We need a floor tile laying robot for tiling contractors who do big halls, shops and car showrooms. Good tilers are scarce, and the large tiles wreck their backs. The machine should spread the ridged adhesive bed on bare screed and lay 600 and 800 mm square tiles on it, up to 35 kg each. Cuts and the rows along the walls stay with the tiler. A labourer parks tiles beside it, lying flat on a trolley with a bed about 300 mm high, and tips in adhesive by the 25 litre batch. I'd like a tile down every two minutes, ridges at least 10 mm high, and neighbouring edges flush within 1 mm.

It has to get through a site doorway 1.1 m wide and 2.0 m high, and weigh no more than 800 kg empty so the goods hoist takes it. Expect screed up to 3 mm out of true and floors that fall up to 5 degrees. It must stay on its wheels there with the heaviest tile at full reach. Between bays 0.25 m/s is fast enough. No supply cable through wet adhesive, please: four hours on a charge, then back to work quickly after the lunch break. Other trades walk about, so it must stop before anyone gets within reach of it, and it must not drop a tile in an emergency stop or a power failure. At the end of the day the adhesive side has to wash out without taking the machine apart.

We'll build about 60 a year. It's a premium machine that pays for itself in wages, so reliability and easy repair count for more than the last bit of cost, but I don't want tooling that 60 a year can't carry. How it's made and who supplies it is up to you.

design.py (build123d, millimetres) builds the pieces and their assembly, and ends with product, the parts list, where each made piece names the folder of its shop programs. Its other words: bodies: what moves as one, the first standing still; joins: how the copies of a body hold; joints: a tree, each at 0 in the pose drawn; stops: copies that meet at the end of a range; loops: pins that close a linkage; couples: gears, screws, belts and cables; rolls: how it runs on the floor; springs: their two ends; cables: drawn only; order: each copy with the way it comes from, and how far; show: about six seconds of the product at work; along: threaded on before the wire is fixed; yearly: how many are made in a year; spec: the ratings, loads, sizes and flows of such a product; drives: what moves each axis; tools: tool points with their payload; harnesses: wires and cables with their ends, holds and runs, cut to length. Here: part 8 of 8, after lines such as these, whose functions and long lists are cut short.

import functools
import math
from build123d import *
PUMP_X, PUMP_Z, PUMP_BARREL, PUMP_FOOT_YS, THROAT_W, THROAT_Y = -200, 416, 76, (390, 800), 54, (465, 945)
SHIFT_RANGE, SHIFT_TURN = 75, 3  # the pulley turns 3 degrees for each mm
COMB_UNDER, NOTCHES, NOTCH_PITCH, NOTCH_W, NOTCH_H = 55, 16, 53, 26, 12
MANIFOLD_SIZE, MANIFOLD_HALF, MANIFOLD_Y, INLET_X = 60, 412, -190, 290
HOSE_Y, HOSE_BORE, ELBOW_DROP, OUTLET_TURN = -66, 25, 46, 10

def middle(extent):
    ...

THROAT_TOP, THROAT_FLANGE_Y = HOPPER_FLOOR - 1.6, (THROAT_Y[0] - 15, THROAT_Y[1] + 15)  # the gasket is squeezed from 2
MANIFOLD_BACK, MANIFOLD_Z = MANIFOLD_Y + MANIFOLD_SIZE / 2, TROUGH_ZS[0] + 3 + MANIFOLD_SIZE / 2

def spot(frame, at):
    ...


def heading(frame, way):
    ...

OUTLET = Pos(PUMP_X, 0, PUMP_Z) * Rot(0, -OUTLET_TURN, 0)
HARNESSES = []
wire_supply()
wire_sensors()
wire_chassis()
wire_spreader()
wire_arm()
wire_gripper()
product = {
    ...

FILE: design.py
    # 48 V: battery (100 A fuse, 50 mm2; 70 A with every drive at its rating), isolator, two contactors in series, and from there the pump, the lift and the two power boards (30 A each, 6 mm2).
    # Peak amps, fuse and mm2: pump 50, 50, 16; lift 33, 30, 6; wheel 16, 15, 2.5; slew 12.3, 15, 2.5; steering 8.2, 10, 1.5; jack 2.4, 3, 0.75; trunk 15.8, 15, 2.5; reach 10.6, 10, 1.5; gripper 6.4, 7.5, 1.
    # The lift's motor takes 20.4 A a phase at its rating and 60 at its peak, on 4 mm2.
    # The fuses hold 110 % without end. Chassis and arm work in turn, so a board peaks at 29 A. The gripper board drives the wrist and reads its encoder and the load cell.
    # 24 V: converter (20 A) ahead of the contactors; it feeds computer, safety relay, sensors, fan, vacuum pump, the logic of each drive and the three PoE switches, so Wi-Fi, lidar and cameras stay on through a stop.
    # SAFE is 24 V behind the safety relay's two contacts; it alone feeds the drives' brake outputs and safe torque off inputs. The lift drive switches the motor's brake and the screw's, and reads the screw's encoder.
    # The three stop buttons, the three scanners, the sonars and the bumper go to the safety relay: the drives ramp down, then it drops SAFE and the contactors (stop category 1), and the vacuum stays on.
    # While the arm works, the cheek and side scanners keep 3.7 m round the column clear (ISO 13855, stopped in 0.4 s); their field sets follow the arm, and leave out the gripper and the tile trolley.
    # CAN runs at 500 kbit/s on a twisted pair, terminated on the gripper board and the left power board. The battery is charged through its SB175 plug.
    # The controller drives only with the reach drawn in, brakes at 1 m/s2, and keeps the outlines of gripper and tile clear of body and spreader: at the top of the lift every pose is free, but it leads a tile round the beacon.
    # With the reach fully out it lets the lift down to -900 within 10 degrees of slew, -840 within 25, -440 within 70 and -320 beyond, or -540 at both with the tile square to the chassis; half drawn in, with the tile square to the chassis, to -840 within 20.
    "harnesses": HARNESSES,
    # The adhesive hose: spiral-reinforced, 25 x 35, 7 bar, least radius 100. Its 635 of free length keep a radius of 115 or more over the spreader's whole travel.
    "cables": [{"d": 35, "finish": "black rubber", "through": [["chassis", spot(OUTLET, (0, HOSE_Y, -ELBOW_DROP)), heading(OUTLET, "-Z")], ["spreader yoke", [-68, HOSE_Y, 96], [0.88, 0, -0.48]],
                                                               ["trough", [INLET_X - ELBOW_DROP, HOSE_Y, MANIFOLD_Z], [1, 0, 0]]]}],
    "show": [
        {"move": {"door": 0, "spreader left": -COMB_UNDER, "spreader right": -COMB_UNDER, "shift pulley": 60 * SHIFT_TURN}, "seconds": 0.8},  # with the door shut, the comb goes down to the screed
        {"move": {"roll": -400, "pump": 1440}, "seconds": 1.4},  # the robot backs away and combs the bed
        {"move": {"spreader left": 20, "spreader right": 20, "shift pulley": 0, "slew": 70, "wrist": -70}, "seconds": 1.2},
        {"move": {"lift": -420}, "seconds": 0.8},  # the cups take a tile
        {"move": {"lift": -200}, "seconds": 0.6},
        {"move": {"slew": 0, "wrist": 0, "reach": -200}, "seconds": 1.2},  # over the bed
        {"move": {"lift": -760, "level roll": 14, "level pitch": -14}, "seconds": 1},
        {"move": {"lift": -830, "level roll": 0, "level pitch": 0}, "seconds": 0.8},  # levelled and pressed home
        {"move": {"lift": 0, "reach": 0, "spreader left": 0, "spreader right": 0}, "seconds": 1.2},
    ],
    "spec": {"grams": 620000, "volts": 48,
             "flows": [{"of": "tile adhesive", "bar": 4, "in": [PUMP_X, middle(THROAT_Y), THROAT_TOP - 4], "out": spot(OUTLET, (0, HOSE_Y, 4 - ELBOW_DROP))}]},
}
